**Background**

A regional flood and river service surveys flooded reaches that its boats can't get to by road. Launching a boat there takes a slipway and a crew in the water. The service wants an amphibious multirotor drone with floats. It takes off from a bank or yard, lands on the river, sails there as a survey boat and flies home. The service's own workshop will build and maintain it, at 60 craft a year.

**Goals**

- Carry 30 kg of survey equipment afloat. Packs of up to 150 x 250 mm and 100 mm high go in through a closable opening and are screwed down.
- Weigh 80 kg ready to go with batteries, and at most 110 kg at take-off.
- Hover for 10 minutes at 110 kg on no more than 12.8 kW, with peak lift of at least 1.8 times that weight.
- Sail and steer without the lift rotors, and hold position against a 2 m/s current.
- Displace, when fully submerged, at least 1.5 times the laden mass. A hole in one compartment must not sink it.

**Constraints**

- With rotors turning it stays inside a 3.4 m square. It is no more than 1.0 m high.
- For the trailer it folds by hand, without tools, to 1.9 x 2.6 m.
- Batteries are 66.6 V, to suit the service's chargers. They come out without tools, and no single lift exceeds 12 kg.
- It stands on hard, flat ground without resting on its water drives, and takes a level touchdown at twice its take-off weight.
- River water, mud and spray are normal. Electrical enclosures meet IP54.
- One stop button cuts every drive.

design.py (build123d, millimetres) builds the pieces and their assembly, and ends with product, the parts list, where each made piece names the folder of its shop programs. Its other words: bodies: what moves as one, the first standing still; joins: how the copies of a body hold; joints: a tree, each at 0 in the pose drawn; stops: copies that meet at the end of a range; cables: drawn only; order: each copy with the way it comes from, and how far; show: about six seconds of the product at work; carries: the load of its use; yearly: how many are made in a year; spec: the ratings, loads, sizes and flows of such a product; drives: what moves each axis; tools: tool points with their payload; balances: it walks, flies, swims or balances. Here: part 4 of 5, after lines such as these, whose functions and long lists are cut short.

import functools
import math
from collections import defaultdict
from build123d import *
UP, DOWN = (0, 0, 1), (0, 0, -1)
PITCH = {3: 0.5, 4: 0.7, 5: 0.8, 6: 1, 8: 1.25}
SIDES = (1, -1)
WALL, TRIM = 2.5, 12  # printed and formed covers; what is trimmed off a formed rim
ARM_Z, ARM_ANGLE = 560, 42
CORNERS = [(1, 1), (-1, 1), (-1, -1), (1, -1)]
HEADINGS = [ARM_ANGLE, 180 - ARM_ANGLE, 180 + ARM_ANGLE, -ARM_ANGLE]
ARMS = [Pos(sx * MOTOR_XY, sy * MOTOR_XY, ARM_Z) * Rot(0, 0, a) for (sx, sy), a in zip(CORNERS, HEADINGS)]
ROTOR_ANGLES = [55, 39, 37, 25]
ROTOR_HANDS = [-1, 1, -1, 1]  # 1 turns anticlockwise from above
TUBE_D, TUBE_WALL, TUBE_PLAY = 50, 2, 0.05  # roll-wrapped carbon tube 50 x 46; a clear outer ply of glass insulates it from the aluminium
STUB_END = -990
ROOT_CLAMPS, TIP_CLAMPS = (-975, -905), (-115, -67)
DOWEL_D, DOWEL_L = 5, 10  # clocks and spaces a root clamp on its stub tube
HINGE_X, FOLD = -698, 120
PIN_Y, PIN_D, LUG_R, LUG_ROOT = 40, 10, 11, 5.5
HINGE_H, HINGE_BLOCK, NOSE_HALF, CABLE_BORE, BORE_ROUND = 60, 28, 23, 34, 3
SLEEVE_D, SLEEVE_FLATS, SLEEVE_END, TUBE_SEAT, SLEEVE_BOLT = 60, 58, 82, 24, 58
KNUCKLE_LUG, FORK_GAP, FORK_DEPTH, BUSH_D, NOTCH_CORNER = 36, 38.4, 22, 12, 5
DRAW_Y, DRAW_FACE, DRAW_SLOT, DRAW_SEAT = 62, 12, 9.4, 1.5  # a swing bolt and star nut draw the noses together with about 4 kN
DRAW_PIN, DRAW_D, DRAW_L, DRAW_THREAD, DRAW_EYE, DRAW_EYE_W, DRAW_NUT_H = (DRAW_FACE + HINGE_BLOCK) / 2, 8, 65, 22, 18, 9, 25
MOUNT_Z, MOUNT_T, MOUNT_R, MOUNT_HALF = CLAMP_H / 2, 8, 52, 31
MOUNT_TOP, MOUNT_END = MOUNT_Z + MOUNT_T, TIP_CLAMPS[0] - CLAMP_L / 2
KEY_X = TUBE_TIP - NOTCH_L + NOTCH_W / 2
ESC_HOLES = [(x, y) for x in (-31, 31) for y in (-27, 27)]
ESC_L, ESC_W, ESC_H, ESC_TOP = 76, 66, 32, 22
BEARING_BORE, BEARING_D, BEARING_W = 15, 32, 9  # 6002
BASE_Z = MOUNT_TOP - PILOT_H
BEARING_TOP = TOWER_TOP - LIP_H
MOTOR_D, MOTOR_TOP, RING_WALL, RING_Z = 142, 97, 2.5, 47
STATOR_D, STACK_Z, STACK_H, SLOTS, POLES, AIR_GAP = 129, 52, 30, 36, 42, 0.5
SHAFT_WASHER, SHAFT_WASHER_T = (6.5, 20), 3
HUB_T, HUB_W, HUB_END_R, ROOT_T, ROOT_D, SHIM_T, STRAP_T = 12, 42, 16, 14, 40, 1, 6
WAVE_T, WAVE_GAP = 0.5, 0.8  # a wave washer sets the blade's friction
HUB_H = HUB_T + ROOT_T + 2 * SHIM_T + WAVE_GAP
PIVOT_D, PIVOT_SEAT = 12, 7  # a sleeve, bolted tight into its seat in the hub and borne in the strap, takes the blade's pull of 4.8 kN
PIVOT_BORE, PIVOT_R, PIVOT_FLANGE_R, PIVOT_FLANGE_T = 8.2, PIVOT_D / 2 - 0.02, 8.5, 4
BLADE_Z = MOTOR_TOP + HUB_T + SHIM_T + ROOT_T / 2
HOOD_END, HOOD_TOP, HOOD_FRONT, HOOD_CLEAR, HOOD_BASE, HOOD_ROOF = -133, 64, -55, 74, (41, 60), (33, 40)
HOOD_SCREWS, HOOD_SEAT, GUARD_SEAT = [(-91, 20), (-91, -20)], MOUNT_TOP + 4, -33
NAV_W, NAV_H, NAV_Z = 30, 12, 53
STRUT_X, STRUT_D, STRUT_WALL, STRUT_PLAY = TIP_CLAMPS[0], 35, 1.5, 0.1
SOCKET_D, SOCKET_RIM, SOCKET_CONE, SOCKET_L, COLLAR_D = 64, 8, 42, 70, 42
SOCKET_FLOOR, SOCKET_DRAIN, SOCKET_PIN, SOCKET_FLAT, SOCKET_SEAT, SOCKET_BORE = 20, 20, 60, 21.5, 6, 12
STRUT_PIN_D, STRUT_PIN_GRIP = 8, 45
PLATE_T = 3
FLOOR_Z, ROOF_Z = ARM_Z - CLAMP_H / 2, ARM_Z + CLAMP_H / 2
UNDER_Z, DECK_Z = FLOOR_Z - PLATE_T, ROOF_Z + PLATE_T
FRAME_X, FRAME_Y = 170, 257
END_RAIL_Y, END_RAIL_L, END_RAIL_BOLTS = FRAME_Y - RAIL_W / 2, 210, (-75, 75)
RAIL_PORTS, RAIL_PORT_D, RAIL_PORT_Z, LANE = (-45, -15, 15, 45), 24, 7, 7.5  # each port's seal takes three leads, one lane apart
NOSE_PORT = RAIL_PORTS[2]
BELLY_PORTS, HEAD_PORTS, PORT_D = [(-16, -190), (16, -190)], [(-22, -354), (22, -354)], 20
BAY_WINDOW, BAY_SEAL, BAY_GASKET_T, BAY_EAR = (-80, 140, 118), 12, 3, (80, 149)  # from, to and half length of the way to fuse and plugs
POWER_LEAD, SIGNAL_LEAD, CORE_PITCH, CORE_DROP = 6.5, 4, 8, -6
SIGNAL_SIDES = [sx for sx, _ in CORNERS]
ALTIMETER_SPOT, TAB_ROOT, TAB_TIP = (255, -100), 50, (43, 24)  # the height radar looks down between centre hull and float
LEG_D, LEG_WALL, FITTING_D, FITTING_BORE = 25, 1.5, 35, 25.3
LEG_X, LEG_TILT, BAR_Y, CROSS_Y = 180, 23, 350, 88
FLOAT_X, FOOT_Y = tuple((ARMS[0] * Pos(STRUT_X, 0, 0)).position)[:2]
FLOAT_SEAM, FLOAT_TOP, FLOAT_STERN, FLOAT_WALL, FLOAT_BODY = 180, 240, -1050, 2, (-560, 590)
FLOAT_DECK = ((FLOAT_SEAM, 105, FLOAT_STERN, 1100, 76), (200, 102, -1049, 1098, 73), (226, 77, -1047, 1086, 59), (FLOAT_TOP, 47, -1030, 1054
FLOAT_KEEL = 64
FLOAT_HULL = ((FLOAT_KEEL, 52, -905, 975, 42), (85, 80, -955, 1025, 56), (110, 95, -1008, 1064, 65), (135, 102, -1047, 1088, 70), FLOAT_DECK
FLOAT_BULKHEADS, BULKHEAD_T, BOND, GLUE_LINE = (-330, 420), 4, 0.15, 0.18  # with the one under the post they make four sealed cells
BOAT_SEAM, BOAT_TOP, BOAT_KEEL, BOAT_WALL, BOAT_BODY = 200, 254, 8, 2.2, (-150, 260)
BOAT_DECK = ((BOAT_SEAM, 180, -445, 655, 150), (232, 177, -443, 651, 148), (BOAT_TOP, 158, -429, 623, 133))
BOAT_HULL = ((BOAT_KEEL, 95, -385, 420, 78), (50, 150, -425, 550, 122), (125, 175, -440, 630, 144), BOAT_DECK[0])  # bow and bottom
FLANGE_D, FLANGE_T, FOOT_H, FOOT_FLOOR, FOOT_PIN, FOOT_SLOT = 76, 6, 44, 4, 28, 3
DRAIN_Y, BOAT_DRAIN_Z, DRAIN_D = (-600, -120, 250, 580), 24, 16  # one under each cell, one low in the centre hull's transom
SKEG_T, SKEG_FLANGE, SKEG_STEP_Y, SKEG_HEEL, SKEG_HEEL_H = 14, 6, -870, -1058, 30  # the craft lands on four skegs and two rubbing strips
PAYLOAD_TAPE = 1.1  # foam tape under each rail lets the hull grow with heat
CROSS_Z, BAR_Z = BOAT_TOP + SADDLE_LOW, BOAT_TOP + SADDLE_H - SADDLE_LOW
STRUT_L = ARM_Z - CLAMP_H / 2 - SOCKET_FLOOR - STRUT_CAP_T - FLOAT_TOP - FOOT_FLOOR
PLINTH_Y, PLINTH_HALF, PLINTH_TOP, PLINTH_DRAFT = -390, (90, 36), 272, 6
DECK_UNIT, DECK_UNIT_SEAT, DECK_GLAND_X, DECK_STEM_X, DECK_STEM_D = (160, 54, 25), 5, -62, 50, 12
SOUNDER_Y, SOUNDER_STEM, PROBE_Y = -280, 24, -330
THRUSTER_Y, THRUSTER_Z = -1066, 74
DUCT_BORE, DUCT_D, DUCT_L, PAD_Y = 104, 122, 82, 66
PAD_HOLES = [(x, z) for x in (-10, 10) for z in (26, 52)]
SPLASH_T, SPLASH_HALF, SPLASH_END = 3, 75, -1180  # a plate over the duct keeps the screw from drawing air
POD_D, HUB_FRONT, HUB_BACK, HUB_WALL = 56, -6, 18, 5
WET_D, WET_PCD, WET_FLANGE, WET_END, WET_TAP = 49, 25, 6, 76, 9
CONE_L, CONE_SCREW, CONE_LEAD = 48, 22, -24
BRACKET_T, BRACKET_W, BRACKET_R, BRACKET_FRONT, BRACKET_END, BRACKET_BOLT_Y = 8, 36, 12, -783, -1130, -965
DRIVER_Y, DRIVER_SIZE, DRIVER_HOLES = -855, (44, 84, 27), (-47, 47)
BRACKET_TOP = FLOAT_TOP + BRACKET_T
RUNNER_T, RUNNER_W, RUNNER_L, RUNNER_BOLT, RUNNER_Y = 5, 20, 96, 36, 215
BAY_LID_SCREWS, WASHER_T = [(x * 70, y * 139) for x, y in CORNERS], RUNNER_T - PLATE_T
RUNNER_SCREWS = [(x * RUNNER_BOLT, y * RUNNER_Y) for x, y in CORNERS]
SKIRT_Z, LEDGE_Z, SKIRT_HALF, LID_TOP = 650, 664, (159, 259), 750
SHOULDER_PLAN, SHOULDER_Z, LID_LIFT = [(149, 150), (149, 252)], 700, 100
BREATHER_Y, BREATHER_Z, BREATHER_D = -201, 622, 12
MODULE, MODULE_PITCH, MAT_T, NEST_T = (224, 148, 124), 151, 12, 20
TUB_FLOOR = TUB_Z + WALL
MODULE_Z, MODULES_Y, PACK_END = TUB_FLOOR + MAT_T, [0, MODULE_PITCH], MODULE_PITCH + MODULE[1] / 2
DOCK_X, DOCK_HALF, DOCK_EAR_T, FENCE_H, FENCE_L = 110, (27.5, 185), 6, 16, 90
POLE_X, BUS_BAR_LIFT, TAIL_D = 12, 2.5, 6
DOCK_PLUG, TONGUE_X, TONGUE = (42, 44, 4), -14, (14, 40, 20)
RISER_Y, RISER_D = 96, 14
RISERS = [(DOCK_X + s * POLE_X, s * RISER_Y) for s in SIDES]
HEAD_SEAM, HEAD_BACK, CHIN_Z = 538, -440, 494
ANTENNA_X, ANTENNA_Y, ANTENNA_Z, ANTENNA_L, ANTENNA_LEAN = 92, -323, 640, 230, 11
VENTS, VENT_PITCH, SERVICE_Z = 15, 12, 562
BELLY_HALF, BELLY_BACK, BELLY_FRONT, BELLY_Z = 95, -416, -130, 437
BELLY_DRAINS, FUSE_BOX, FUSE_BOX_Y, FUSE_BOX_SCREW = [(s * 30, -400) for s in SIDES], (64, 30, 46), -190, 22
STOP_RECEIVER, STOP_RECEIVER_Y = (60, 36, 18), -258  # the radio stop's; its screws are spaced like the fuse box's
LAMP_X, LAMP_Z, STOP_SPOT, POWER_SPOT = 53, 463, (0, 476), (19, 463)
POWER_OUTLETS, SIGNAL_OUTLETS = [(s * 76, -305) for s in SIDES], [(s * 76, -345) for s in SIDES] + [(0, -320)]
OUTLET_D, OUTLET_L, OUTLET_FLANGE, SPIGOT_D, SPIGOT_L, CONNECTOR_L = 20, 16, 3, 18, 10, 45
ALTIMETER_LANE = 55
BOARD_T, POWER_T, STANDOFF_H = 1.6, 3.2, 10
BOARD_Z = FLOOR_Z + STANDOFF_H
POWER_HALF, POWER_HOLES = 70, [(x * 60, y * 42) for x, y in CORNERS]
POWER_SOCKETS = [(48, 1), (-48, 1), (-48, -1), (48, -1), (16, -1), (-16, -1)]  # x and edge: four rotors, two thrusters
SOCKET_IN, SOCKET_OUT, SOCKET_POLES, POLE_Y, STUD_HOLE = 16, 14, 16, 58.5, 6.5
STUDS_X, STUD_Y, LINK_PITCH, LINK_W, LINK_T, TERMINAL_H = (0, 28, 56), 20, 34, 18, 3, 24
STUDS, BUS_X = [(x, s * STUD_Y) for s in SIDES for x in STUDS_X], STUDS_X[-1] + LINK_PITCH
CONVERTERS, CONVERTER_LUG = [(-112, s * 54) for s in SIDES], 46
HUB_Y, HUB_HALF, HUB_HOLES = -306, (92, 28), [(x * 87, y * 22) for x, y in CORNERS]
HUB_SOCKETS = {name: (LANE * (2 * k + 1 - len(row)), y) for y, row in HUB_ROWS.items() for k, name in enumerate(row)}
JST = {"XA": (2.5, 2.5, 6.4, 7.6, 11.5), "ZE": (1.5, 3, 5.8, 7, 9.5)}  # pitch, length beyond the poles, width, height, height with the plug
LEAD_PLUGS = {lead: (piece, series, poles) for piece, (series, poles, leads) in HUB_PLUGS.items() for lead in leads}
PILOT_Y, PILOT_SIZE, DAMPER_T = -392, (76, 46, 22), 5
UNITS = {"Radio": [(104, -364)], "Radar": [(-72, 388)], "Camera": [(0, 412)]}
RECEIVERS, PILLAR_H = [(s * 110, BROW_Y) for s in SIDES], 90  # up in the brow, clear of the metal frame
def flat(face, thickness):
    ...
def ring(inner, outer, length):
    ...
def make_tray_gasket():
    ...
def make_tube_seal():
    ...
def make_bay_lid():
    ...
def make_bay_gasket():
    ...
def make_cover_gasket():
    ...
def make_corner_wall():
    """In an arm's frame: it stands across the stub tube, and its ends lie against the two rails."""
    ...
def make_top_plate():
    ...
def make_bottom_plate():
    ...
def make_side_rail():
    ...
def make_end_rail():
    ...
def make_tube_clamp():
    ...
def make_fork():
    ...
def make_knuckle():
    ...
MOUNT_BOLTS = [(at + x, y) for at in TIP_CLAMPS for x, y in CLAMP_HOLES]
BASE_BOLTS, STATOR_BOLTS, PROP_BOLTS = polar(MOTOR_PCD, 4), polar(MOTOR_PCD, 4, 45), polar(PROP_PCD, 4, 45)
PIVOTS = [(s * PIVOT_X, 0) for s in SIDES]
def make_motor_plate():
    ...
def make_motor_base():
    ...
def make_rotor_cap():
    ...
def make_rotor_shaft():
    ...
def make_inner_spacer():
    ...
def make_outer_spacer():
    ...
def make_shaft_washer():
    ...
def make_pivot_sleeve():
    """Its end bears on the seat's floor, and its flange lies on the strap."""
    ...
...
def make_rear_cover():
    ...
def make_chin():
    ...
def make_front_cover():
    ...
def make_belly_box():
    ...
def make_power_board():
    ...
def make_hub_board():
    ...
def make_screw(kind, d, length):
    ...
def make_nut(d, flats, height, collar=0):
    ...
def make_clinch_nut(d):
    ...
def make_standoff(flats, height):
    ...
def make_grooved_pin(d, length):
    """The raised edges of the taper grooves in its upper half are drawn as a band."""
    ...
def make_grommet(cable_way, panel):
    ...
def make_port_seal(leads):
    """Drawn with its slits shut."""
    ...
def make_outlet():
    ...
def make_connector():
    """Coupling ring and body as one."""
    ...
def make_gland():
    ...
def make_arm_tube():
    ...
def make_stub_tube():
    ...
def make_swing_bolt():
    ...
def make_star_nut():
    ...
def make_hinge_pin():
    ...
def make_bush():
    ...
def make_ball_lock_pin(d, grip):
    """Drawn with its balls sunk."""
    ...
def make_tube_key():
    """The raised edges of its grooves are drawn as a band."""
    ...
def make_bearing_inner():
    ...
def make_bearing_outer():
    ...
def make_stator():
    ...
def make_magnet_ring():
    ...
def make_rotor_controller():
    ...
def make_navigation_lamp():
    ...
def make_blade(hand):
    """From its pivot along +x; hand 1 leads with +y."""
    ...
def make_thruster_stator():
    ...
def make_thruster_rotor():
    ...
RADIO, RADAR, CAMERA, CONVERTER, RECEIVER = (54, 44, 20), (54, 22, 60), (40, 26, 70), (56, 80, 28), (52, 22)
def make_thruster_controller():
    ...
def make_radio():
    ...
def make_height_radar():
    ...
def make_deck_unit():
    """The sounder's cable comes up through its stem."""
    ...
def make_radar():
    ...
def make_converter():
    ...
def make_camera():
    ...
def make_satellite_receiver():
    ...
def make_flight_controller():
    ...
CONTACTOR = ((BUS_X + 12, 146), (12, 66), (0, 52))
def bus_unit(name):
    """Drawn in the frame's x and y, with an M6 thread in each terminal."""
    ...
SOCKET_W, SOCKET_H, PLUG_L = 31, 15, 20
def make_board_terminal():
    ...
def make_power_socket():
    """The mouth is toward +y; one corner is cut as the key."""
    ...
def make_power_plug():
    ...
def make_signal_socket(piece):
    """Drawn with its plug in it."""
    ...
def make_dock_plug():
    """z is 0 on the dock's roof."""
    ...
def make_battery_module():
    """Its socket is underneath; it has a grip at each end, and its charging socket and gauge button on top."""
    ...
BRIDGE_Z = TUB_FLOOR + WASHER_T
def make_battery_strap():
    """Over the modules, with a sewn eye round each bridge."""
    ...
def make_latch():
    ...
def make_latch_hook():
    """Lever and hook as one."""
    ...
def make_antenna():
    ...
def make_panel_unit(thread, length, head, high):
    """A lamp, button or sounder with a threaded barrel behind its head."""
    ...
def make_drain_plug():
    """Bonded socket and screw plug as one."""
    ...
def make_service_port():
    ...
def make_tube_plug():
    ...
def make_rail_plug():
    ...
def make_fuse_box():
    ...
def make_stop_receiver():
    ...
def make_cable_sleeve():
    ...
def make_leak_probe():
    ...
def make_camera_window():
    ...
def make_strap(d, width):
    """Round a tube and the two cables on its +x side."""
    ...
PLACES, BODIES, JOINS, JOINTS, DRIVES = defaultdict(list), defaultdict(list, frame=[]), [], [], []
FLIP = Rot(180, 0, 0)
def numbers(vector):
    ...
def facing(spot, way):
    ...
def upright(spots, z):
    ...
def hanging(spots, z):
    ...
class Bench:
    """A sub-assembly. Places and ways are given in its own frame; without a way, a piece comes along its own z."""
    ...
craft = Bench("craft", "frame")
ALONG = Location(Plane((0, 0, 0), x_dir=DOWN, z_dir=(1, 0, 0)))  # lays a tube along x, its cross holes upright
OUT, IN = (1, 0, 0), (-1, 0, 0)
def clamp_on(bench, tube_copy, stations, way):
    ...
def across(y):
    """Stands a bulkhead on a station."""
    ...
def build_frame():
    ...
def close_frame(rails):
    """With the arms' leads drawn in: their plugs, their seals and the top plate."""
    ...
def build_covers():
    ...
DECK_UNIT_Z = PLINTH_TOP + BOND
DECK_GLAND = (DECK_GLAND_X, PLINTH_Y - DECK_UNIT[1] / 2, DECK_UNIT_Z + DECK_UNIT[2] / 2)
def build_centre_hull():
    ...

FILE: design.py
def build_battery():
    craft.put("Tub runner", *upright([(0, s * RUNNER_Y) for s in SIDES], DECK_Z))
    craft.put("Thick washer", *upright(BAY_LID_SCREWS, DECK_Z))  # they set the gasket's squeeze
    bay = craft.aside("bay lid", at=Pos(0, 0, DECK_Z + WASHER_T))
    bay.put("Bay gasket", Pos(0, 0, -BAY_GASKET_T), way=DOWN, to=bay.put("Bay lid", Location()))
    craft.take(bay)
    tub = craft.put("Battery tub", Location())
    craft.put("Breather", Location(TUB_BREATHER.offset(2 * BOND)), travel=20, to=tub)
    craft.put("Lead grommet", *upright(RISERS, TUB_FLOOR), travel=20)
    craft.put("Signal grommet", Pos(DOCK_X, 0, TUB_FLOOR), travel=20)
    craft.put("Riser", *upright(RISERS, FLOOR_Z + TERMINAL_H))
    plain = [spot for spot in BAY_LID_SCREWS if spot not in DOCK_SCREWS]
    craft.put("Thick washer", *upright(plain + RUNNER_SCREWS, TUB_FLOOR))
    craft.put("Button screw M5x16", *upright(plain, BRIDGE_Z))
    bridges = craft.put("Strap bridge", *upright([(0, s * RUNNER_Y) for s in SIDES], BRIDGE_Z))
    dock = craft.aside("dock", at=Pos(DOCK_X, 0, TUB_FLOOR))
    dock.put("Battery dock", Location())
    bars = dock.put("Bus bar", *(Rot(0, 0, a) * Pos(POLE_X, 0, BUS_BAR_LIFT) for a in (0, 180)), way=DOWN)
    dock.put("Dock plug", *upright([(0, y) for y in MODULES_Y], MAT_T), to=bars, by="solder")
    craft.take(dock)
    craft.put("Button screw M5x20", *upright(RUNNER_SCREWS, BRIDGE_Z + RUNNER_T), *upright(DOCK_SCREWS, TUB_FLOOR + DOCK_EAR_T))
    craft.put("Spring washer", *upright(RISERS, TUB_FLOOR + BUS_BAR_TOP))
    craft.put("Button screw M6x60", *upright(RISERS, TUB_FLOOR + BUS_BAR_TOP + 1.6))
    mat = craft.put("Battery mat", Pos(0, 0, TUB_FLOOR), to=tub)
    craft.put("Battery nest", Pos(0, 0, MODULE_Z), to=mat)
    modules = craft.put("Battery module", *upright([(0, y) for y in MODULES_Y], MODULE_Z), travel=150, to=mat, by="rests")
    spacer = craft.put("Battery spacer", Pos(0, -MODULE_PITCH, MODULE_Z), travel=150, to=mat)
    craft.put("Battery strap", Location(), to=[*bridges, modules[-1], spacer], by="tie", in_place="tied")
    top = craft.aside("battery lid", "battery lid")
    lid = top.put("Battery lid", Location())
    grip = top.aside("handle")
    grip.put("Insert M5", *hanging(HANDLE_SCREWS, LID_TOP + BOND), to=grip.put("Handle", Pos(0, 0, LID_TOP + BOND)), by="press")
    top.take(grip)
    top.put("Handle plate", Pos(0, 0, LID_TOP - WALL - PLATE_T), way=DOWN)
    top.put("Button screw M5x14", *hanging(HANDLE_SCREWS, LID_TOP - WALL - PLATE_T))
    top.put("Latch keeper", *keeper_places(CASE_LATCHES, LEDGE_Z + BOND / 2), travel=120, to=lid)
    top.put("Lid gasket", Pos(0, 0, LEDGE_Z - WALL - LID_GASKET_T), way=DOWN, to=lid)
    craft.take(top)
    craft.latches(CASE_LATCHES, tub, "battery lid", LID_LIFT, (0, 0, LID_TOP))


STRAPS, STRAP_W, STRUT_STRAP_Z = (-592, -310), 20, 350
BLADE_STRAP_X, BLADE_STRAP_W, BLADE_STRAP_T = -463, 25, 4  # wound round the tube in flight; on the road it ties the folded blades to the arm
FLOAT_NAMES = {1: "starboard", -1: "port"}
PIN_PULL, LOCK_PULL, NUT_LOOSE, NUT_OFF, SWING_CLEAR = 55, 75, 4 * 360, 15 * 360, 90
SWING_ENDS = (102.5, 190.5, 115.5, 190.5)  # there the star nut meets a cover or the fork's sleeve
BLADES_STOWED = {}


def build_arm(k):
    name, rotor = f"arm {k}", f"rotor {k}"
    arm = Bench(name, name, ARMS[k - 1])
    knuckle = arm.put("Knuckle", Pos(HINGE_X, 0, 0))
    lugs = [(HINGE_X, s * PIN_Y) for s in SIDES]
    arm.put("Bush", *upright(lugs, KNUCKLE_LUG / 2), *hanging(lugs, -KNUCKLE_LUG / 2), to=knuckle, by="press")
    pipe = arm.put("Arm tube", Pos(HINGE_X + TUBE_SEAT, 0, 0) * ALONG, to=knuckle)
    arm.bolt("Cap screw M5x65", (HINGE_X + SLEEVE_BOLT, 0, 0), UP, SLEEVE_FLATS)
    clamp_on(arm, pipe, TIP_CLAMPS, OUT)
    plate = arm.put("Motor plate", Pos(0, 0, MOUNT_Z))
    arm.put("Tube key", Pos(KEY_X, 0, MOUNT_TOP - 16), to=plate, by="press")
    arm.put("Button screw M5x16", *upright(MOUNT_BOLTS, MOUNT_TOP))

    tower = arm.aside("motor base")
    tower.put("Motor base", Location())  # the outer rings lie between its lip and the plate; the end screw clamps the inner rings
    tower.pair("Bearing outer", "Bearing inner", Pos(0, 0, BEARING_TOP - BEARING_W), rotor, DOWN)
    tower.put("Outer spacer", Pos(0, 0, BASE_Z + BEARING_W), way=DOWN)
    tower.put("Inner spacer", Pos(0, 0, BASE_Z + BEARING_W), way=DOWN, body=rotor)
    tower.pair("Bearing outer", "Bearing inner", Pos(0, 0, BASE_Z), rotor, DOWN)
    arm.take(tower)
    arm.put("Cap screw M5x16", *hanging(BASE_BOLTS, MOUNT_Z))
    stator = arm.put("Stator", Location())
    arm.put("Cap screw M5x12", *upright(STATOR_BOLTS, STACK_Z))
    turn = Rot(0, 0, ROTOR_ANGLES[k - 1] - HEADINGS[k - 1])
    bell = arm.aside("bell", rotor, turn)
    cap = bell.put("Rotor cap", Location())
    shaft = bell.put("Rotor shaft", Location(), to=cap, by="press")
    magnets = bell.put("Magnet ring", Location(), way=DOWN, to=cap)
    arm.take(bell)
    arm.put("Shaft washer", Pos(0, 0, BASE_Z) * FLIP, body=rotor)
    arm.put("Cap screw M6x16", Pos(0, 0, BASE_Z - SHAFT_WASHER_T) * FLIP, body=rotor, to=shaft)

    arm.put("Rotor controller", Location(), way=DOWN)
    arm.put("Cap screw M4x45", *hanging(ESC_HOLES, ESC_TOP - ESC_H))
    arm.put("Motor guard", Location(), way=DOWN)
    arm.put("Button screw M5x12", *hanging(MOUNT_BOLTS[4:], GUARD_SEAT))
    socket = arm.put("Strut socket", Pos(STRUT_X, 0, -MOUNT_Z), way=DOWN)
    arm.put("Cap screw M5x14", *hanging(MOUNT_BOLTS[:4], -MOUNT_Z - SOCKET_SEAT))
    hood = arm.aside("cowl")
    hood.put("Navigation lamp", NAV_PLACE, way=IN, to=hood.put("Motor cowl", Location()))
    arm.take(hood)
    arm.put("Cap screw M3x10", *upright(HOOD_SCREWS, HOOD_SEAT))
    if CORNERS[k - 1][1] < 0:
        arm.put("Arm strap", *(Pos(x, 0, 0) * ALONG for x in STRAPS), to=pipe, by="tie", in_place="tied")
    arm.put("Blade strap", Pos(BLADE_STRAP_X, 0, 0) * ALONG, to=pipe, by="tie", in_place="tied")
    craft.take(arm, arm.way(OUT))

    under = arm.at * Pos(HINGE_X, -PIN_Y, -HINGE_H / 2)
    craft.put("Hinge pin", under)
    craft.put("Washer M8", under * FLIP, travel=20)
    craft.put("Lock nut M8", under * FLIP * Pos(0, 0, 1.6), travel=20)
    lock = craft.put("Arm lock pin", arm.at * Pos(HINGE_X, PIN_Y, HINGE_H / 2), body=f"arm lock {k}")
    eye, seat = (arm.at * Pos(HINGE_X + x, DRAW_Y, 0) * ALONG for x in (-DRAW_PIN, HINGE_BLOCK - DRAW_SEAT))
    craft.put("Swing bolt", eye, way=arm.way((0, 1, 0)), travel=30, body=f"swing bolt {k}")
    craft.put("Swing pin", arm.at * Pos(HINGE_X - DRAW_PIN, DRAW_Y, -HINGE_H / 2), travel=70, to=f"Fork-{k}", by="press")
    craft.put("Star nut", seat, travel=30, body=f"star nut {k}")
    JOINTS.extend([
        {"name": f"swing bolt {k}", "type": "hinge", "on": "frame", "moves": f"swing bolt {k}", "at": numbers(eye.position), "axis": UP,
         "range": [0, SWING_ENDS[k - 1]], "after": {f"star nut {k}": NUT_LOOSE}},
        {"name": f"star nut {k}", "type": "screw", "on": f"swing bolt {k}", "moves": f"star nut {k}", "at": numbers(seat.position), "axis": arm.way(OUT),
         "pitch": PITCH[8], "range": [0, NUT_OFF], "comes_out": True},
        # The pin's own balls keep it in until a hand presses its button; put through the fork's ear, it holds the folded arm
        {"name": f"arm lock {k}", "type": "slide", "on": "frame", "moves": f"arm lock {k}", "at": arm.point(HINGE_X, PIN_Y, 0), "axis": UP, "range": [0, LOCK_PULL],
         "comes_out": True, "holds_by": "hand",
         "after": {rotor: ROTOR_HANDS[k - 1] * ((HEADINGS[k - 1] - ROTOR_ANGLES[k - 1] + 90) % 180)}},
        {"name": f"fold {k}", "type": "hinge", "on": "frame", "moves": name, "at": arm.point(HINGE_X, -PIN_Y, 0), "axis": DOWN, "range": [0, FOLD],
         "holds_by": [lock, knuckle]},
        {"name": rotor, "type": "hinge", "on": name, "moves": rotor, "at": arm.point(0, 0, STACK_Z), "axis": (0, 0, ROTOR_HANDS[k - 1])}])
    DRIVES.append({"joint": rotor, "by": [stator, magnets], "rated": 18.5, "peak": 34.9, "speed": 2478 * 6})


def build_propeller(k):
    rotor, hand = f"rotor {k}", ROTOR_HANDS[k - 1]
    prop = Bench(f"propeller {k}", rotor, Pos(ARMS[k - 1].position) * Rot(0, 0, ROTOR_ANGLES[k - 1]))
    prop.put("Propeller hub", Pos(0, 0, MOTOR_TOP))
    shims = prop.put("Friction washer", *upright(PIVOTS, MOTOR_TOP + HUB_T))
    for (x, y), shim, letter, stow in zip(PIVOTS, shims, "ab", (90, -90)):
        name = f"blade {k}{letter}"
        blade = prop.put("Blade CCW" if hand > 0 else "Blade CW", Pos(x, y, BLADE_Z) * Rot(0, 0, 90 - stow), body=name)
        JOINTS.append({"name": name, "type": "hinge", "on": rotor, "moves": name, "at": prop.point(x, y, BLADE_Z), "axis": UP, "range": [-90, 90],
                       "holds_by": [shim, blade]})
        BLADES_STOWED[name] = stow
    BLADES_STOWED[rotor] = hand * ((HEADINGS[k - 1] + 270 - ROTOR_ANGLES[k - 1]) % 360 - 180)
    top = MOTOR_TOP + HUB_H + STRAP_T
    prop.put("Friction washer", *upright(PIVOTS, BLADE_Z + ROOT_T / 2))
    prop.put("Wave washer", *upright(PIVOTS, BLADE_Z + ROOT_T / 2 + SHIM_T))
    prop.put("Hub strap", Pos(0, 0, MOTOR_TOP + HUB_H))
    prop.put("Pivot sleeve", *upright(PIVOTS, top))
    prop.put("Washer M8", *upright(PIVOTS, top + PIVOT_FLANGE_T))
    prop.put("Cap screw M8x50", *upright(PIVOTS, top + PIVOT_FLANGE_T + 1.6))
    prop.put("Lock nut M8", *hanging(PIVOTS, MOTOR_TOP), travel=20)  # it hangs in a pocket of the rotor's cap
    craft.take(prop)
    craft.put("Cap screw M5x45", *(prop.at * at for at in upright(PROP_BOLTS, top)), body=rotor, to=f"Rotor cap-{k}")


def build_float(side):
    screw = f"{FLOAT_NAMES[side]} thruster"
    bench = Bench(f"{FLOAT_NAMES[side]} float", "frame", Pos(side * FLOAT_X, 0, 0))
    hull = bench.put("Float hull", Location())
    floor = FLOAT_KEEL + FLOAT_WALL
    bench.put("Drain plug", *hanging([(0, y) for y in DRAIN_Y], FLOAT_KEEL), travel=30, to=hull)
    fore = bench.put("Foot backing", Pos(0, FOOT_Y, floor), travel=250, to=hull)
    aft = bench.put("Backing strip", *(Pos(0, y, floor) * Rot(0, 0, 90) for y in STERN_SKEG_Y), travel=250, to=hull)
    stations = [*(("Float bulkhead", y, []) for y in FLOAT_BULKHEADS), ("Float post bulkhead", CROSS_Y, []), ("Float fore bulkhead", FOOT_Y, [fore]),
                ("Float aft bulkhead", -FOOT_Y, aft[:1])]
    bulkheads = {y: bench.put(piece, across(y), way=UP, travel=250, to=[hull, *under]) for piece, y, under in stations}
    web = bench.put("Stern web", Location(Plane.YZ.offset(-BULKHEAD_T / 2)), way=UP, travel=250, to=[hull, bulkheads[-FOOT_Y], *aft])
    joint = bench.put("Float joint strip", Location(), to=hull, in_place="wound")
    top = bench.aside("deck")
    deck = top.put("Float deck", Location(), to=[hull, joint, web, *bulkheads.values()])
    for y in (FOOT_Y, CROSS_Y, -FOOT_Y):
        top.put("Foot backing", *hanging([(0, y)], FLOAT_TOP - FLOAT_WALL), to=[deck, bulkheads[y]])
    top.put("Backing strip", *hanging([(0, BRACKET_BOLT_Y)], FLOAT_TOP - FLOAT_WALL), to=[deck, web])
    bench.take(top)
    for piece in ("Bow skeg", "Stern skeg"):
        bench.put(piece, Location(), way=DOWN)
    bench.put("Button screw M5x14", *hanging(KEEL_HOLES[0][1], FLOAT_KEEL - SKEG_FLANGE))
    corners = [k for k in range(4) if CORNERS[k][0] == side]
    feet = [Pos(0, CORNERS[k][1] * FOOT_Y, FLOAT_TOP) * Rot(0, 0, HEADINGS[k]) for k in corners]
    bench.put("Strut foot", *feet)
    bench.put("Float post", Pos(0, CROSS_Y, FLOAT_TOP))
    bench.put("Button screw M5x14", *upright(FLOAT_HOLES[0][1][:12], FLOAT_TOP + FLANGE_T))
    struts = bench.put("Strut", *(at * Pos(0, 0, FOOT_FLOOR) for at in feet))
    for at, strut in zip(feet, struts):
        bench.put("Strut cap", at * Pos(0, 0, FOOT_FLOOR + STRUT_L), travel=30, to=strut)
        bench.bolt("Cap screw M5x50", (at * Pos(0, 0, FOOT_PIN)).position, -at.x_axis.direction, COLLAR_D)

    drive = bench.aside("thruster", at=Location(Plane((0, THRUSTER_Y, THRUSTER_Z), x_dir=OUT, z_dir=(0, -1, 0))))
    duct = drive.put("Duct", Location())
    drive.put("Insert M4", *(facing((x, PAD_Y, z), (0, 1, 0)) for x, z in PAD_HOLES), to=duct, by="press")
    ears = [(s * CONE_SCREW, 0) for s in SIDES]
    drive.put("Insert M3", *hanging(ears, HUB_FRONT), to=duct, by="press")
    motor = drive.pair("Thruster stator", "Thruster rotor", Pos(0, 0, HUB_BACK), screw)
    drive.put("Cap screw M3x10", *hanging(WET_BOLTS, HUB_BACK - HUB_WALL))
    cone = drive.put("Nose cone", Location(), way=DOWN)
    drive.put("Cable sleeve", facing((0, POD_D / 2 - 6, CONE_LEAD), (0, 1, 0)), to=cone)
    drive.put("Cap screw M3x10", *hanging(ears, HUB_FRONT - 5))
    drive.put(f"{FLOAT_NAMES[side].title()} propeller", Location(), body=screw)
    drive.put("Cap screw M3x10", *upright(WET_TAPS, WET_END + 5), body=screw)
    bench.put("Thruster bracket", Location(), way=(0, -1, 1), travel=150)
    bench.put("Button screw M5x16", *upright(FLOAT_HOLES[0][1][12:], BRACKET_TOP))
    bench.put("Splash plate", Pos(0, 0, TAB_Z - SPLASH_T), way=(0, -1, 0), travel=150)
    bench.take(drive, (0, -1, 0))
    bench.put("Cap screw M4x20", *upright(TAB_HOLES, TAB_Z + BRACKET_T))
    bench.put("Thruster controller", Pos(0, DRIVER_Y, BRACKET_TOP))
    bench.put("Button screw M3x8", *upright(BRACKET_TAPS[0][1], BRACKET_TOP + 3))
    bench.put("Stern box", Location())
    bench.put("Cap screw M4x12", *upright(BRACKET_TAPS[1][1], BOX_SEAT))
    bench.put("Strut strap", Pos(0, -FOOT_Y, STRUT_STRAP_Z) * Rot(0, 0, 90 + 90 * side), to=struts[1], by="tie", in_place="tied")
    craft.take(bench, DOWN)

    craft.bolt("Cap screw M5x45", (side * FLOAT_X, CROSS_Y, CROSS_Z), (0, -1, 0), FITTING_D)
    for k in corners:
        at = ARMS[k] * Pos(STRUT_X + COLLAR_D / 2, 0, -MOUNT_Z - SOCKET_PIN) * ALONG
        craft.put("Strut pin", at, travel=PIN_PULL, body=f"strut pin {k + 1}")  # its own balls keep it in
        JOINTS.append({"name": f"strut pin {k + 1}", "type": "slide", "on": f"arm {k + 1}", "moves": f"strut pin {k + 1}", "at": numbers(at.position),
                       "axis": numbers(at.z_axis.direction), "range": [0, PIN_PULL], "comes_out": True})
    JOINTS.append({"name": screw, "type": "hinge", "on": "frame", "moves": screw, "at": drive.point(0, 0, WET_END), "axis": (0, side, 0)})
    DRIVES.append({"joint": screw, "by": motor, "rated": 2.6, "peak": 4, "speed": 4500 * 6})


frame_rails = build_frame()
for number in range(1, 5):
    build_arm(number)
close_frame(frame_rails)
build_covers()
build_centre_hull()
for float_side in SIDES:
    build_float(float_side)
build_battery()
for number in range(1, 5):
    build_propeller(number)
for joint in JOINTS:
    if joint["name"].startswith("fold"):
        number = joint["name"][-1]
        joint["after"] = {**BLADES_STOWED, f"strut pin {number}": PIN_PULL, f"star nut {number}": NUT_LOOSE, f"swing bolt {number}": SWING_CLEAR,
                          f"arm lock {number}": LOCK_PULL}


# ======== Harness
RED, DARK = "red silicone", "black rubber"
CABLES, LOOM_Z, OVER_Z = [], ARM_Z + RAIL_PORT_Z, ARM_Z + 18


def on(body, *spots, at=Location()):
    """Corners of a cable; a fourth number is the radius of a wide bend."""
    return [(body, (at * Pos(*spot[:3])).position, max(spot[3:], default=0)) for spot in spots]


def cable(d, finish, *runs):
    corners = [corner for run in runs for corner in run]
    ways = [(b[1] - a[1]).normalized() for a, b in zip(corners, corners[1:])]
    through = [(corners[0][0], corners[0][1], ways[0])]
    for (body, spot, radius), come, go in zip(corners[1:], ways, ways[1:]):
        radius, half = max(radius, 3.3 * d), math.radians(come.get_angle(go)) / 2
        reach = radius * math.tan(half)
        bend = [(body, spot - come * reach, come), (body, spot + go * reach, go)]
        if half > 0.5:
            bend.insert(1, (body, spot + (go - come).normalized() * (radius / math.cos(half) - radius), (come + go).normalized()))
        through += [point for point in (bend if reach > 1 else [(body, spot, go)]) if (point[1] - through[-1][1]).length > 1]
    through.append((corners[-1][0], corners[-1][1], ways[-1]))
    CABLES.append({"d": d, "finish": finish, "through": [[body, numbers(spot), numbers(way)] for body, spot, way in through]})


def arch(d, finish, start, end, z):
    cable(d, finish, on("frame", start, (*start[:2], z), (*end[:2], z), end))


def hub_socket(name):
    (x, y), (_, series, _) = HUB_SOCKETS[name], LEAD_PLUGS[name]
    return x, HUB_Y + y, BOARD_Z + BOARD_T + JST[series][-1]


def forward(name):
    """From a socket of the hub board through a seal of the rear rail."""
    x, y, z = hub_socket(name)
    return on("frame", (x, y, z), (x, y, LOOM_Z), (x, -END_RAIL_Y + 30, LOOM_Z), (x, -175, OVER_Z))


TRAY_LANES = dict(zip(("port thruster", "height radar", "lamps and stop", "power button", "sounder", "starboard thruster"),
                      ((x + k * LANE, y) for x, y in HEAD_PORTS for k in (-1, 0, 1))))


def downward(name, over, z):
    """From a socket of the hub board through a seal of the tray into the belly box."""
    start, lane = hub_socket(name), TRAY_LANES[name]
    return on("frame", start, (*start[:2], over), (*lane, over), (*lane, z))


COIL_X, COIL_R, COIL_PITCH, COIL_TURNS = -550, 19.5, 100, 3  # loose turns in the arm give 120 of slack; the fold draws 85


def through_arm(k, x, across, height):
    """From where a lead that runs along y at x meets the arm's line, to the rotor's controller."""
    a, b = ((ARMS[k] * Pos(along, across, height)).position for along in (0, 1))
    turn = a + (b - a) * ((x - a.X) / (b.X - a.X))
    start, pitch = math.atan2(height, across), COIL_PITCH / 4
    coil = [(COIL_X + pitch * n, COIL_R * math.cos(start + n * math.pi / 2), COIL_R * math.sin(start + n * math.pi / 2)) for n in range(4 * COIL_TURNS + 1)]
    inside = on(f"arm {k + 1}", (COIL_X - 40, across, height), *coil, (coil[-1][0] + 40, across, height), (-ESC_L / 2, across, height), at=ARMS[k])
    return on("frame", tuple(turn)) + on("frame", (STUB_END + 60, across, height), at=ARMS[k]) + inside


PLUG_Y, PLUG_Z = POWER_HALF + SOCKET_OUT + PLUG_L, BOARD_Z + POWER_T + SOCKET_H / 2
PHASE_X = STATOR_D / 2 - 7
OUTLET_TOP, CONNECTOR_END = BELLY_Z + OUTLET_L, BELLY_Z - OUTLET_FLANGE - CONNECTOR_L

def wire_arm(k):
    (x, edge), arm = POWER_SOCKETS[k], f"arm {k + 1}"
    for pole, finish in ((1, RED), (-1, DARK)):
        start = x + pole * edge * SOCKET_POLES / 2
        cable(POWER_LEAD, finish, on("frame", (start, edge * PLUG_Y, PLUG_Z)), through_arm(k, start, -pole * CORE_PITCH, CORE_DROP))
    cable(SIGNAL_LEAD, DARK, forward(f"rotor {k + 1}"), through_arm(k, hub_socket(f"rotor {k + 1}")[0], SIGNAL_SIDES[k] * CORE_PITCH, CORE_PITCH))
    for y in (-10, 0, 10):
        cable(5.5, DARK, on(arm, (ESC_L / 2, y, 8), (PHASE_X, y, 8), (PHASE_X, y, STACK_Z - 4), at=ARMS[k]))
    cable(3, DARK, on(arm, (-20, -ESC_W / 2, 10), (-20, -55, 10), (-80, -48, 30), (-104, -38, 44), (-108, 0, NAV_Z), (HOOD_END + 10, 0, NAV_Z), at=ARMS[k]))
    neck, over, nut = HINGE_H / 2 + 6.5, HINGE_X - HINGE_BLOCK - 16, HINGE_X - SLEEVE_BOLT
    cable(1.5, DARK, on(f"arm lock {k + 1}", (HINGE_X - 6, PIN_Y, neck), at=ARMS[k]),  # the lock pin's lanyard
          on("frame", (over, PIN_Y, neck, 20), (over, -PIN_Y, neck, 15), (nut, -PIN_Y, -100, 18), (nut, 0, -100, 18), (nut, 0, -HINGE_H / 2 - 6), at=ARMS[k]))


def wire_thruster(side):
    k = 3 if side > 0 else 2
    deck, strut = Pos(side * FLOAT_X, 0, 0), Pos(side * FLOAT_X, -FOOT_Y, 0)
    port_x, port_y = side * BELLY_PORTS[1][0], BELLY_PORTS[1][1]
    power, signal, box_top = POWER_OUTLETS[side < 0], SIGNAL_OUTLETS[side < 0], BELLY_Z + WALL + FUSE_BOX[2]
    cable(8, DARK, on("frame", (port_x, -PLUG_Y, PLUG_Z), (port_x, -PLUG_Y - 8, PLUG_Z), (port_x, port_y, LOOM_Z), (port_x, port_y, box_top)))
    cable(8, DARK, on("frame", (port_x, FUSE_BOX_Y - FUSE_BOX[1] / 2, box_top - 5), (port_x, -225, box_top - 5), (*power, box_top - 5), (*power, OUTLET_TOP)))
    cable(SIGNAL_LEAD, DARK, downward(f"{FLOAT_NAMES[side]} thruster", LOOM_Z, 470), on("frame", (*signal, 470), (*signal, OUTLET_TOP)))
    power = [(*power, CONNECTOR_END), (*power, 345, 40), (side * 200, -392, 338, 85)]
    signal = [(*signal, CONNECTOR_END), (*signal, 357, 30), (side * 190, -392, 352, 70)]
    for d, start, across, lag, flank, box_z in ((8, power, -3, 0, 3, 257), (5, signal, 4.5, 14, -4.5, 267)):
        v, under, beside = -side * across, -(TUBE_D + d) / 2, -side * (STRUT_D + d) / 2
        arm = on("frame", (-664 - lag, v, -62, 70), (STRAPS[0] - 11, v, under), (STRAPS[0] + 20, v, under, 150), (sum(STRAPS) / 2, v, under - 1.6 * d, 500),
                 (STRAPS[1] - 20, v, under, 150), (STRUT_X - (STRUT_D + d) / 2 - 3, v, under, 135 + lag), at=ARMS[k])
        down = on("frame", (beside, flank, STRUT_STRAP_Z + 12), (beside, flank, STRUT_STRAP_Z - 15), (beside - side * 6.5, flank, box_z),
                  (-side * 16, DRIVER_Y + DRIVER_SIZE[1] / 2 + FOOT_Y, box_z), at=strut)
        cable(d, DARK, on("frame", *start), arm, down)
    lead_y, flank, aft = THRUSTER_Y - CONE_LEAD, WET_LEAD[0], STRIP_Y - BRACKET_T - 5
    cable(6, DARK, on("frame", (-8, DRIVER_Y - DRIVER_SIZE[1] / 2, BOX_OUTLET_Z), (-8, -1000, BOX_OUTLET_Z), (0, aft, BOX_OUTLET_Z - 4), (0, aft, 200),
                      (flank, aft, 172), (*WET_LEAD, TAB_Z), (flank - 3, STRIP_Y + 3, 124),
                      (0, lead_y, 112), (0, lead_y, THRUSTER_Z), (0, THRUSTER_Y - HUB_BACK, THRUSTER_Z), at=deck))


def wire_battery():
    bus, top, plugs = FLOOR_Z + TERMINAL_H, FLOOR_Z + CONVERTER[2], MODULE_Z - DOCK_PLUG[2]
    cable(3, DARK, on("frame", *((DOCK_X, y, plugs + 2) for y in (DOCK_PLUG[1] / 2, MODULE_PITCH - DOCK_PLUG[1] / 2))))
    cable(SIGNAL_LEAD, DARK, forward("dock"),
          on("frame", (hub_socket("dock")[0], -100, OVER_Z + 6), (70, -30, OVER_Z + 6), (DOCK_X, 0, OVER_Z - 3), (DOCK_X, 0, plugs)))
    for name, (x, y), side in zip(("supply B", "supply A"), CONVERTERS, SIDES):
        arch(3, RED, (BUS_X + 16, RISER_Y + 4 * side, bus), (x, y + 10, top), OVER_Z + 8)
        arch(3, DARK, (BUS_X + 2, -38 + 3 * side, bus), (x, y - 10, top), OVER_Z + 8)
        cable(SIGNAL_LEAD, DARK, forward(name), on("frame", (hub_socket(name)[0], -100, OVER_Z), (x, y - 28, OVER_Z), (x, y - 28, top)))
    cable(SIGNAL_LEAD, DARK, forward("current sensor"), on("frame", (hub_socket("current sensor")[0], -90, OVER_Z - 5), (BUS_X + 5, -74, OVER_Z - 7), (BUS_X + 5, -74, bus)))
    cable(SIGNAL_LEAD, DARK, forward("contactor"), on("frame", (hub_socket("contactor")[0], 40, OVER_Z), (CONTACTOR[0][0], 40, OVER_Z)))


def wire_avionics():
    pilot, radio = FLOOR_Z + DAMPER_T + PILOT_SIZE[2], FLOOR_Z + RADIO[2]
    (radio_x, radio_y), (radar_x, radar_y), (_, camera_y) = (UNITS[name][0] for name in ("Radio", "Radar", "Camera"))
    for name, x, y in (("pilot A", -30, -12), ("pilot B", -30, 12), ("pilot signals", 30, 12)):
        arch(SIGNAL_LEAD, DARK, hub_socket(name), (x, PILOT_Y + y, pilot), OVER_Z)
    arch(SIGNAL_LEAD, DARK, hub_socket("radio"), (radio_x - 18, radio_y + 8, radio), LOOM_Z)
    arch(3, DARK, (radio_x - 18, radio_y - 12, radio), (30, PILOT_Y - 12, pilot), OVER_Z)
    cable(3, DARK, on("frame", (0, HEAD_BACK + 10, SERVICE_Z), (0, PILOT_Y - PILOT_SIZE[1] / 2, pilot - 5)))
    for side in SIDES:
        mast, socket = (side * ANTENNA_X, ANTENNA_Y), (radio_x + 16, radio_y + 12 * side)
        cable(3, DARK, on("frame", (*mast, ANTENNA_Z - 9), (*mast, 598), (*socket, 588), (*socket, radio)))

    def to_nose(lane, k):
        x = NOSE_PORT + k * LANE
        return on("frame", (lane, 145, OVER_Z), (x, END_RAIL_Y - 35, LOOM_Z), (x, END_RAIL_Y + 40, LOOM_Z))

    cable(SIGNAL_LEAD, DARK, forward("nose"), to_nose(hub_socket("nose")[0], -1), on("frame", (radar_x + 16, radar_y - RADAR[1] / 2, LOOM_Z)))
    cable(SIGNAL_LEAD, DARK, on("frame", (radio_x, radio_y, radio), (radio_x, radio_y, OVER_Z + 6), (NOSE_PORT, HUB_Y - 10, OVER_Z + 6), (NOSE_PORT, -FRAME_Y - 20, LOOM_Z),
                                (NOSE_PORT, -END_RAIL_Y + 30, LOOM_Z), (NOSE_PORT, -175, OVER_Z)),
          to_nose(NOSE_PORT, 0), on("frame", (NOSE_PORT, camera_y - CAMERA[1] / 2, LOOM_Z)))
    (x, y), seat = RECEIVERS[0], FLOOR_Z + PILLAR_H
    cable(SIGNAL_LEAD, DARK, forward("receivers"), to_nose(hub_socket("receivers")[0], 1), on("frame", (x, y, LOOM_Z), (x, y, seat)))
    cable(SIGNAL_LEAD, DARK, on("frame", *((s * (x - RECEIVER[0] / 2), y, seat + 12) for s in SIDES)))


def wire_belly():
    button = BELLY_BACK + 25
    for name, (x, z) in (("lamps and stop", STOP_SPOT), ("power button", POWER_SPOT)):
        cable(SIGNAL_LEAD, DARK, downward(name, LOOM_Z, z), on("frame", (x, button, z)))
    for side in SIDES:
        z = STOP_SPOT[1]
        cable(3, DARK, on("frame", (side * 4, button, z), (side * 4, button + 22, z), (side * LAMP_X, button + 22, LAMP_Z), (side * LAMP_X, BELLY_BACK + 30, LAMP_Z)))
    high, low = STOP_SPOT[1] - 4, BELLY_Z + WALL + 10
    cable(3, DARK, on("frame", (0, button, high), (0, button + 16, high), (-25, button + 36, low), (-25, STOP_RECEIVER_Y - STOP_RECEIVER[1] / 2, low)))
    (x, y), under = ALTIMETER_SPOT, UNDER_Z - 4
    cable(SIGNAL_LEAD, DARK, downward("height radar", OVER_Z - 5, 484),
          on("frame", (-22, -290, 466), (ALTIMETER_LANE, -240, 466), (ALTIMETER_LANE, -175, 466), (ALTIMETER_LANE, -160, under), (ALTIMETER_LANE, y + 14, under),
             (x - RADIO[0] / 2, y + 14, under)))
    outlet, (x, y, z) = SIGNAL_OUTLETS[-1], DECK_GLAND
    cable(SIGNAL_LEAD, DARK, downward("sounder", OVER_Z - 5, 470), on("frame", (*outlet, 470), (*outlet, OUTLET_TOP)))
    cable(5, DARK, on("frame", (*outlet, CONNECTOR_END), (*outlet, 355, 30), (x, y - 42, 325), (x, y - 42, z), (x, y, z)))
    stem = BOAT_KEEL + 42
    cable(5, DARK, on("frame", (DECK_STEM_X, PLINTH_Y, DECK_UNIT_Z - 10), (DECK_STEM_X, PLINTH_Y, 100), (0, SOUNDER_Y, 100), (0, SOUNDER_Y, stem)))
    arch(3, DARK, (0, PROBE_Y, BOAT_KEEL + BOAT_WALL + 8), (7, SOUNDER_Y, stem), stem + 20)


# 66.6 V, 192 A in hover, 620 A for seconds: two modules in parallel (each 110 A, 350 A peak) > dock plugs > bus bars > risers > 630 A fuse
#   > contactor > three terminals > power board > three terminals > current sensor > minus.
#   The power button closes the modules' wake loop; with it open, their own switches leave the dock and the whole craft dead.
#   The modules are lifted out to be charged, each by its own socket.
#   Power board > plugs (120 A, 300 A peak) > 2 x 8 AWG > rotor controllers 1 to 4 (48 A in hover; 155 A at 9.06 kW and 88 %)
#   > three phases, 8 AWG (75 A in hover, 165 A at 34.9 N m) > stators.
#   Power board > plugs > 30 A fuses in the belly box > outlets > 8 mm two-core cable > thruster controllers (20 A) > 6 mm three-core cable > thruster motors.
# 12 V flight rail, 0.8 A: two 5 A taps of the fuse > converters A and B > a diode each on the hub board, so either alone holds it.
#   It feeds the receivers, the radio stop, two 5 V regulators and the contactor's coil (through the stop button and the radio stop's
#   contact in series, so that either cuts all six drives).
# 12 V accessory rail, 2.3 A: converter B > a self-resetting fuse for each lead > navigation lamps, thruster leads, status lamps, radio,
#   camera, both radars, and the deck unit with sounder and leak probe. The six controllers make their own logic supply.
# 5 V, 0.5 A: both regulators > the flight controller's two inputs; one of them > current sensor.
# Signals: flight controller > hub board > one CAN bus to rotor controllers, modules and receivers, a second to the accessories.
#   The controllers read the rotors' angles from the windings, so there are no encoders or brakes.
for number in range(4):
    wire_arm(number)
for float_side in SIDES:
    wire_thruster(float_side)
wire_battery()
wire_avionics()
wire_belly()


def copies(name, piece):
    return [place * piece for place in PLACES[name]]


if __name__ == "__main__":
    assembly = Compound(children=[
        *copies("Bottom plate", make_bottom_plate()),  # Bottom plate
        *copies("Grommet", make_grommet(8, PLATE_T)),  # Grommet
        *copies("Port seal", make_port_seal(True)),  # Port seal
        *copies("Port plug", make_port_seal(False)),  # Port plug
        *copies("Breather", make_panel_unit(BREATHER_D, 4.5, 22, 5)),  # Breather
        *copies("Leg socket", make_leg_socket()),  # Leg socket
        *copies("Fork", make_fork()),  # Fork
        *copies("Stub tube", make_stub_tube()),  # Stub tube
        *copies("Tube clamp", make_tube_clamp()),  # Tube clamp
        *copies("Dowel", make_grooved_pin(DOWEL_D, DOWEL_L)),  # Dowel
        *copies("Corner wall", make_corner_wall()),  # Corner wall
        *copies("Tube seal", make_tube_seal()),  # Tube seal
        *copies("Standoff", make_standoff(5.5, STANDOFF_H)),  # Standoff
        *copies("Power board", make_power_board()),  # Power board
        *copies("Board terminal", make_board_terminal()),  # Board terminal
        *copies("Power socket", make_power_socket()),  # Power socket
        *copies("Power plug", make_power_plug()),  # Power plug
        *copies("Hub board", make_hub_board()),  # Hub board
        *copies("Signal socket", make_signal_socket("Signal socket")),  # Signal socket
        *copies("Contactor socket", make_signal_socket("Contactor socket")),  # Contactor socket
        *copies("Sensor socket", make_signal_socket("Sensor socket")),  # Sensor socket
        *copies("Supply socket", make_signal_socket("Supply socket")),  # Supply socket
        *copies("Stop socket", make_signal_socket("Stop socket")),  # Stop socket
        *copies("Wake socket", make_signal_socket("Wake socket")),  # Wake socket
        *copies("Pilot signal socket", make_signal_socket("Pilot signal socket")),  # Pilot signal socket
        *copies("Pilot socket", make_signal_socket("Pilot socket")),  # Pilot socket
        *copies("Contactor", bus_unit("Contactor")),  # Contactor
        *copies("Main fuse", bus_unit("Main fuse")),  # Main fuse
        *copies("Current sensor", bus_unit("Current sensor")),  # Current sensor
        *copies("Converter", make_converter()),  # Converter
        *copies("Copper link", make_copper_link()),  # Copper link
        *copies("Board link", make_board_link()),  # Board link
        *copies("Spring washer", ring(6.1, 11.8, 1.6)),  # Spring washer
        *copies("Radio", make_radio()),  # Radio
        *copies("Satellite receiver", make_satellite_receiver()),  # Satellite receiver
        *copies("Radar", make_radar()),  # Radar
        *copies("Height radar", make_height_radar()),  # Height radar
        *copies("Pillar", make_standoff(8, PILLAR_H)),  # Pillar
        *copies("Camera", make_camera()),  # Camera
        *copies("Damper pad", make_damper_pad()),  # Damper pad
        *copies("Flight controller", make_flight_controller()),  # Flight controller
        *copies("Side rail", make_side_rail()),  # Side rail
        *copies("End rail", make_end_rail()),  # End rail
        *copies("Rail plug", make_rail_plug()),  # Rail plug
        *copies("Cover gasket", make_cover_gasket()),  # Cover gasket
        *copies("Tray gasket", make_tray_gasket()),  # Tray gasket
        *copies("Top plate", make_top_plate()),  # Top plate
        *copies("Lead grommet", make_grommet(RISER_D - 1, TUB_FLOOR - DECK_Z - WASHER_T)),  # Lead grommet
        *copies("Signal grommet", make_grommet(SIGNAL_LEAD, TUB_FLOOR - DECK_Z - WASHER_T)),  # Signal grommet
        *copies("Rear cover", make_rear_cover()),  # Rear cover
        *copies("Antenna", make_antenna()),  # Antenna
        *copies("Service port", make_service_port()),  # Service port
        *copies("Chin", make_chin()),  # Chin
        *copies("Front cover", make_front_cover()),  # Front cover
        *copies("Camera window", make_camera_window()),  # Camera window
        *copies("Belly box", make_belly_box()),  # Belly box
        *copies("Fuse box", make_fuse_box()),  # Fuse box
        *copies("Stop receiver", make_stop_receiver()),  # Stop receiver
        *copies("Gland", make_gland()),  # Gland
        *copies("Power outlet", make_outlet()),  # Power outlet
        *copies("Signal outlet", make_outlet()),  # Signal outlet
        *copies("Power connector", make_connector()),  # Power connector
        *copies("Signal connector", make_connector()),  # Signal connector
        *copies("Status lamp", make_panel_unit(22, 30, 32, 6)),  # Status lamp
        *copies("Stop button", make_panel_unit(12, 25, 15, 5)),  # Stop button
        *copies("Power button", make_panel_unit(12, 25, 15, 5)),  # Power button
        *copies("Knuckle", make_knuckle()),  # Knuckle
        *copies("Bush", make_bush()),  # Bush
        *copies("Arm tube", make_arm_tube()),  # Arm tube
        *copies("Motor plate", make_motor_plate()),  # Motor plate
        *copies("Tube key", make_tube_key()),  # Tube key
        *copies("Motor base", make_motor_base()),  # Motor base
        *copies("Bearing outer", make_bearing_outer()),  # Bearing outer
        *copies("Bearing inner", make_bearing_inner()),  # Bearing inner
        *copies("Outer spacer", make_outer_spacer()),  # Outer spacer
        *copies("Inner spacer", make_inner_spacer()),  # Inner spacer
        *copies("Stator", make_stator()),  # Stator
        *copies("Rotor cap", make_rotor_cap()),  # Rotor cap
        *copies("Rotor shaft", make_rotor_shaft()),  # Rotor shaft
        *copies("Magnet ring", make_magnet_ring()),  # Magnet ring
        *copies("Shaft washer", make_shaft_washer()),  # Shaft washer
        *copies("Rotor controller", make_rotor_controller()),  # Rotor controller
        *copies("Motor guard", make_motor_guard()),  # Motor guard
        *copies("Strut socket", make_strut_socket()),  # Strut socket
        *copies("Motor cowl", make_motor_cowl()),  # Motor cowl
        *copies("Navigation lamp", make_navigation_lamp()),  # Navigation lamp
        *copies("Hinge pin", make_hinge_pin()),  # Hinge pin
        *copies("Arm lock pin", make_ball_lock_pin(PIN_D, HINGE_H)),  # Arm lock pin
        *copies("Swing bolt", make_swing_bolt()),  # Swing bolt
        *copies("Swing pin", make_grooved_pin(DRAW_D, HINGE_H)),  # Swing pin
        *copies("Star nut", make_star_nut()),  # Star nut
        *copies("Arm strap", make_strap(TUBE_D, STRAP_W)),  # Arm strap
        *copies("Blade strap", ring(TUBE_D, TUBE_D + 2 * BLADE_STRAP_T, BLADE_STRAP_W)),  # Blade strap
        *copies("Cross bar", make_cross_bar()),  # Cross bar
        *copies("Saddle", make_saddle()),  # Saddle
        *copies("Leg tee", make_leg_tee()),  # Leg tee
        *copies("Tube plug", make_tube_plug()),  # Tube plug
        *copies("Leg", make_leg()),  # Leg
        *copies("Centre hull", make_centre_hull()),  # Centre hull
        *copies("Sounder", make_panel_unit(SOUNDER_STEM, 42, 70, 3)),  # Sounder
        *copies("Leak probe", make_leak_probe()),  # Leak probe
        *copies("Rubbing strip", make_rubbing_strip()),  # Rubbing strip
        *copies("Rail tape", flat(payload_rail_face(), PAYLOAD_TAPE)),  # Rail tape
        *copies("Payload rail", make_payload_rail()),  # Payload rail
        *copies("Centre bulkhead", make_centre_bulkhead()),  # Centre bulkhead
        *copies("Centre fore bulkhead", make_centre_fore_bulkhead()),  # Centre fore bulkhead
        *copies("Centre aft bulkhead", make_centre_aft_bulkhead()),  # Centre aft bulkhead
        *copies("Centre joint strip", joint_strip(BOAT_HULL, BOAT_DECK, BOAT_BODY, BOAT_WALL)),  # Centre joint strip
        *copies("Centre deck", make_centre_deck()),  # Centre deck
        *copies("Deck unit", make_deck_unit()),  # Deck unit
        *copies("Backing strip", make_backing_strip()),  # Backing strip
        *copies("Drain plug", make_drain_plug()),  # Drain plug
        *copies("Hatch lid", make_hatch_lid()),  # Hatch lid
        *copies("Hatch gasket", make_hatch_gasket()),  # Hatch gasket
        *copies("Latch", make_latch()),  # Latch
        *copies("Latch hook", make_latch_hook()),  # Latch hook
        *copies("Cross tube", make_cross_tube()),  # Cross tube
        *copies("Tube eye", make_tube_eye()),  # Tube eye
        *copies("Float hull", make_float_hull()),  # Float hull
        *copies("Float bulkhead", make_float_bulkhead()),  # Float bulkhead
        *copies("Float post bulkhead", make_float_post_bulkhead()),  # Float post bulkhead
        *copies("Float fore bulkhead", make_float_fore_bulkhead()),  # Float fore bulkhead
        *copies("Float aft bulkhead", make_float_aft_bulkhead()),  # Float aft bulkhead
        *copies("Stern web", make_stern_web()),  # Stern web
        *copies("Float joint strip", joint_strip(FLOAT_HULL, FLOAT_DECK, FLOAT_BODY, FLOAT_WALL)),  # Float joint strip
        *copies("Float deck", make_float_deck()),  # Float deck
        *copies("Foot backing", make_foot_backing()),  # Foot backing
        *copies("Bow skeg", make_bow_skeg()),  # Bow skeg
        *copies("Stern skeg", make_stern_skeg()),  # Stern skeg
        *copies("Strut foot", make_strut_foot()),  # Strut foot
        *copies("Float post", make_float_post()),  # Float post
        *copies("Strut", make_strut()),  # Strut
        *copies("Strut cap", make_strut_cap()),  # Strut cap
        *copies("Duct", make_duct()),  # Duct
        *copies("Thruster stator", make_thruster_stator()),  # Thruster stator
        *copies("Thruster rotor", make_thruster_rotor()),  # Thruster rotor
        *copies("Nose cone", make_nose_cone()),  # Nose cone
        *copies("Cable sleeve", make_cable_sleeve()),  # Cable sleeve
        *copies("Starboard propeller", make_starboard_propeller()),  # Starboard propeller
        *copies("Thruster bracket", make_thruster_bracket()),  # Thruster bracket
        *copies("Splash plate", make_splash_plate()),  # Splash plate
        *copies("Thruster controller", make_thruster_controller()),  # Thruster controller
        *copies("Stern box", make_stern_box()),  # Stern box
        *copies("Strut strap", make_strap(STRUT_D, STRAP_W / 2)),  # Strut strap
        *copies("Strut pin", make_ball_lock_pin(STRUT_PIN_D, STRUT_PIN_GRIP)),  # Strut pin
        *copies("Port propeller", make_port_propeller()),  # Port propeller
        *copies("Tub runner", make_tub_runner()),  # Tub runner
        *copies("Thick washer", ring(5.3, 15, WASHER_T)),  # Thick washer
        *copies("Bay lid", make_bay_lid()),  # Bay lid
        *copies("Bay gasket", make_bay_gasket()),  # Bay gasket
        *copies("Battery tub", make_battery_tub()),  # Battery tub
        *copies("Riser", make_riser()),  # Riser
        *copies("Strap bridge", make_strap_bridge()),  # Strap bridge
        *copies("Battery dock", make_battery_dock()),  # Battery dock
        *copies("Bus bar", make_bus_bar()),  # Bus bar
        *copies("Dock plug", make_dock_plug()),  # Dock plug
        *copies("Battery mat", make_battery_mat()),  # Battery mat
        *copies("Battery nest", make_battery_nest()),  # Battery nest
        *copies("Battery module", make_battery_module()),  # Battery module
        *copies("Battery spacer", make_battery_spacer()),  # Battery spacer
        *copies("Battery strap", make_battery_strap()),  # Battery strap
        *copies("Battery lid", make_battery_lid()),  # Battery lid
        *copies("Latch keeper", keeper(CASE_LATCHES[0], LEDGE_Z + BOND / 2)),  # Latch keeper
        *copies("Handle", make_handle()),  # Handle
        *copies("Handle plate", make_handle_plate()),  # Handle plate
        *copies("Lid gasket", make_lid_gasket()),  # Lid gasket
        *copies("Propeller hub", make_propeller_hub()),  # Propeller hub
        *copies("Friction washer", ring(PIVOT_D + 0.2, 30, SHIM_T)),  # Friction washer
        *copies("Wave washer", ring(13, 24, WAVE_T)),  # Wave washer
        *copies("Blade CW", make_blade(-1)),  # Blade CW
        *copies("Hub strap", make_hub_strap()),  # Hub strap
        *copies("Pivot sleeve", make_pivot_sleeve()),  # Pivot sleeve
        *copies("Blade CCW", make_blade(1)),  # Blade CCW
        *copies("Antenna nut", make_nut(6.35, 8, 2.5)),  # Antenna nut
        *copies("Button nut", make_nut(12, 14, 3)),  # Button nut
        *copies("Button screw M3x6", make_screw("Button", 3, 6)),  # Button screw M3x6
        *copies("Button screw M3x8", make_screw("Button", 3, 8)),  # Button screw M3x8
        *copies("Button screw M5x12", make_screw("Button", 5, 12)),  # Button screw M5x12
        *copies("Button screw M5x14", make_screw("Button", 5, 14)),  # Button screw M5x14
        *copies("Button screw M5x16", make_screw("Button", 5, 16)),  # Button screw M5x16
        *copies("Button screw M5x20", make_screw("Button", 5, 20)),  # Button screw M5x20
        *copies("Button screw M6x60", make_screw("Button", 6, 60)),  # Button screw M6x60
        *copies("Cap screw M3x10", make_screw("Cap", 3, 10)),  # Cap screw M3x10
        *copies("Cap screw M4x10", make_screw("Cap", 4, 10)),  # Cap screw M4x10
        *copies("Cap screw M4x12", make_screw("Cap", 4, 12)),  # Cap screw M4x12
        *copies("Cap screw M4x16", make_screw("Cap", 4, 16)),  # Cap screw M4x16
        *copies("Cap screw M4x20", make_screw("Cap", 4, 20)),  # Cap screw M4x20
        *copies("Cap screw M4x45", make_screw("Cap", 4, 45)),  # Cap screw M4x45
        *copies("Cap screw M5x12", make_screw("Cap", 5, 12)),  # Cap screw M5x12
        *copies("Cap screw M5x14", make_screw("Cap", 5, 14)),  # Cap screw M5x14
        *copies("Cap screw M5x16", make_screw("Cap", 5, 16)),  # Cap screw M5x16
        *copies("Cap screw M5x25", make_screw("Cap", 5, 25)),  # Cap screw M5x25
        *copies("Cap screw M5x45", make_screw("Cap", 5, 45)),  # Cap screw M5x45
        *copies("Cap screw M5x50", make_screw("Cap", 5, 50)),  # Cap screw M5x50
        *copies("Cap screw M5x65", make_screw("Cap", 5, 65)),  # Cap screw M5x65
        *copies("Cap screw M5x75", make_screw("Cap", 5, 75)),  # Cap screw M5x75
        *copies("Cap screw M5x85", make_screw("Cap", 5, 85)),  # Cap screw M5x85
        *copies("Cap screw M6x12", make_screw("Cap", 6, 12)),  # Cap screw M6x12
        *copies("Cap screw M6x16", make_screw("Cap", 6, 16)),  # Cap screw M6x16
        *copies("Cap screw M8x50", make_screw("Cap", 8, 50)),  # Cap screw M8x50
        *copies("Clinch nut M4", make_clinch_nut(4)),  # Clinch nut M4
        *copies("Clinch nut M5", make_clinch_nut(5)),  # Clinch nut M5
        *copies("Outlet nut", make_nut(OUTLET_D, 24, 4)),  # Outlet nut
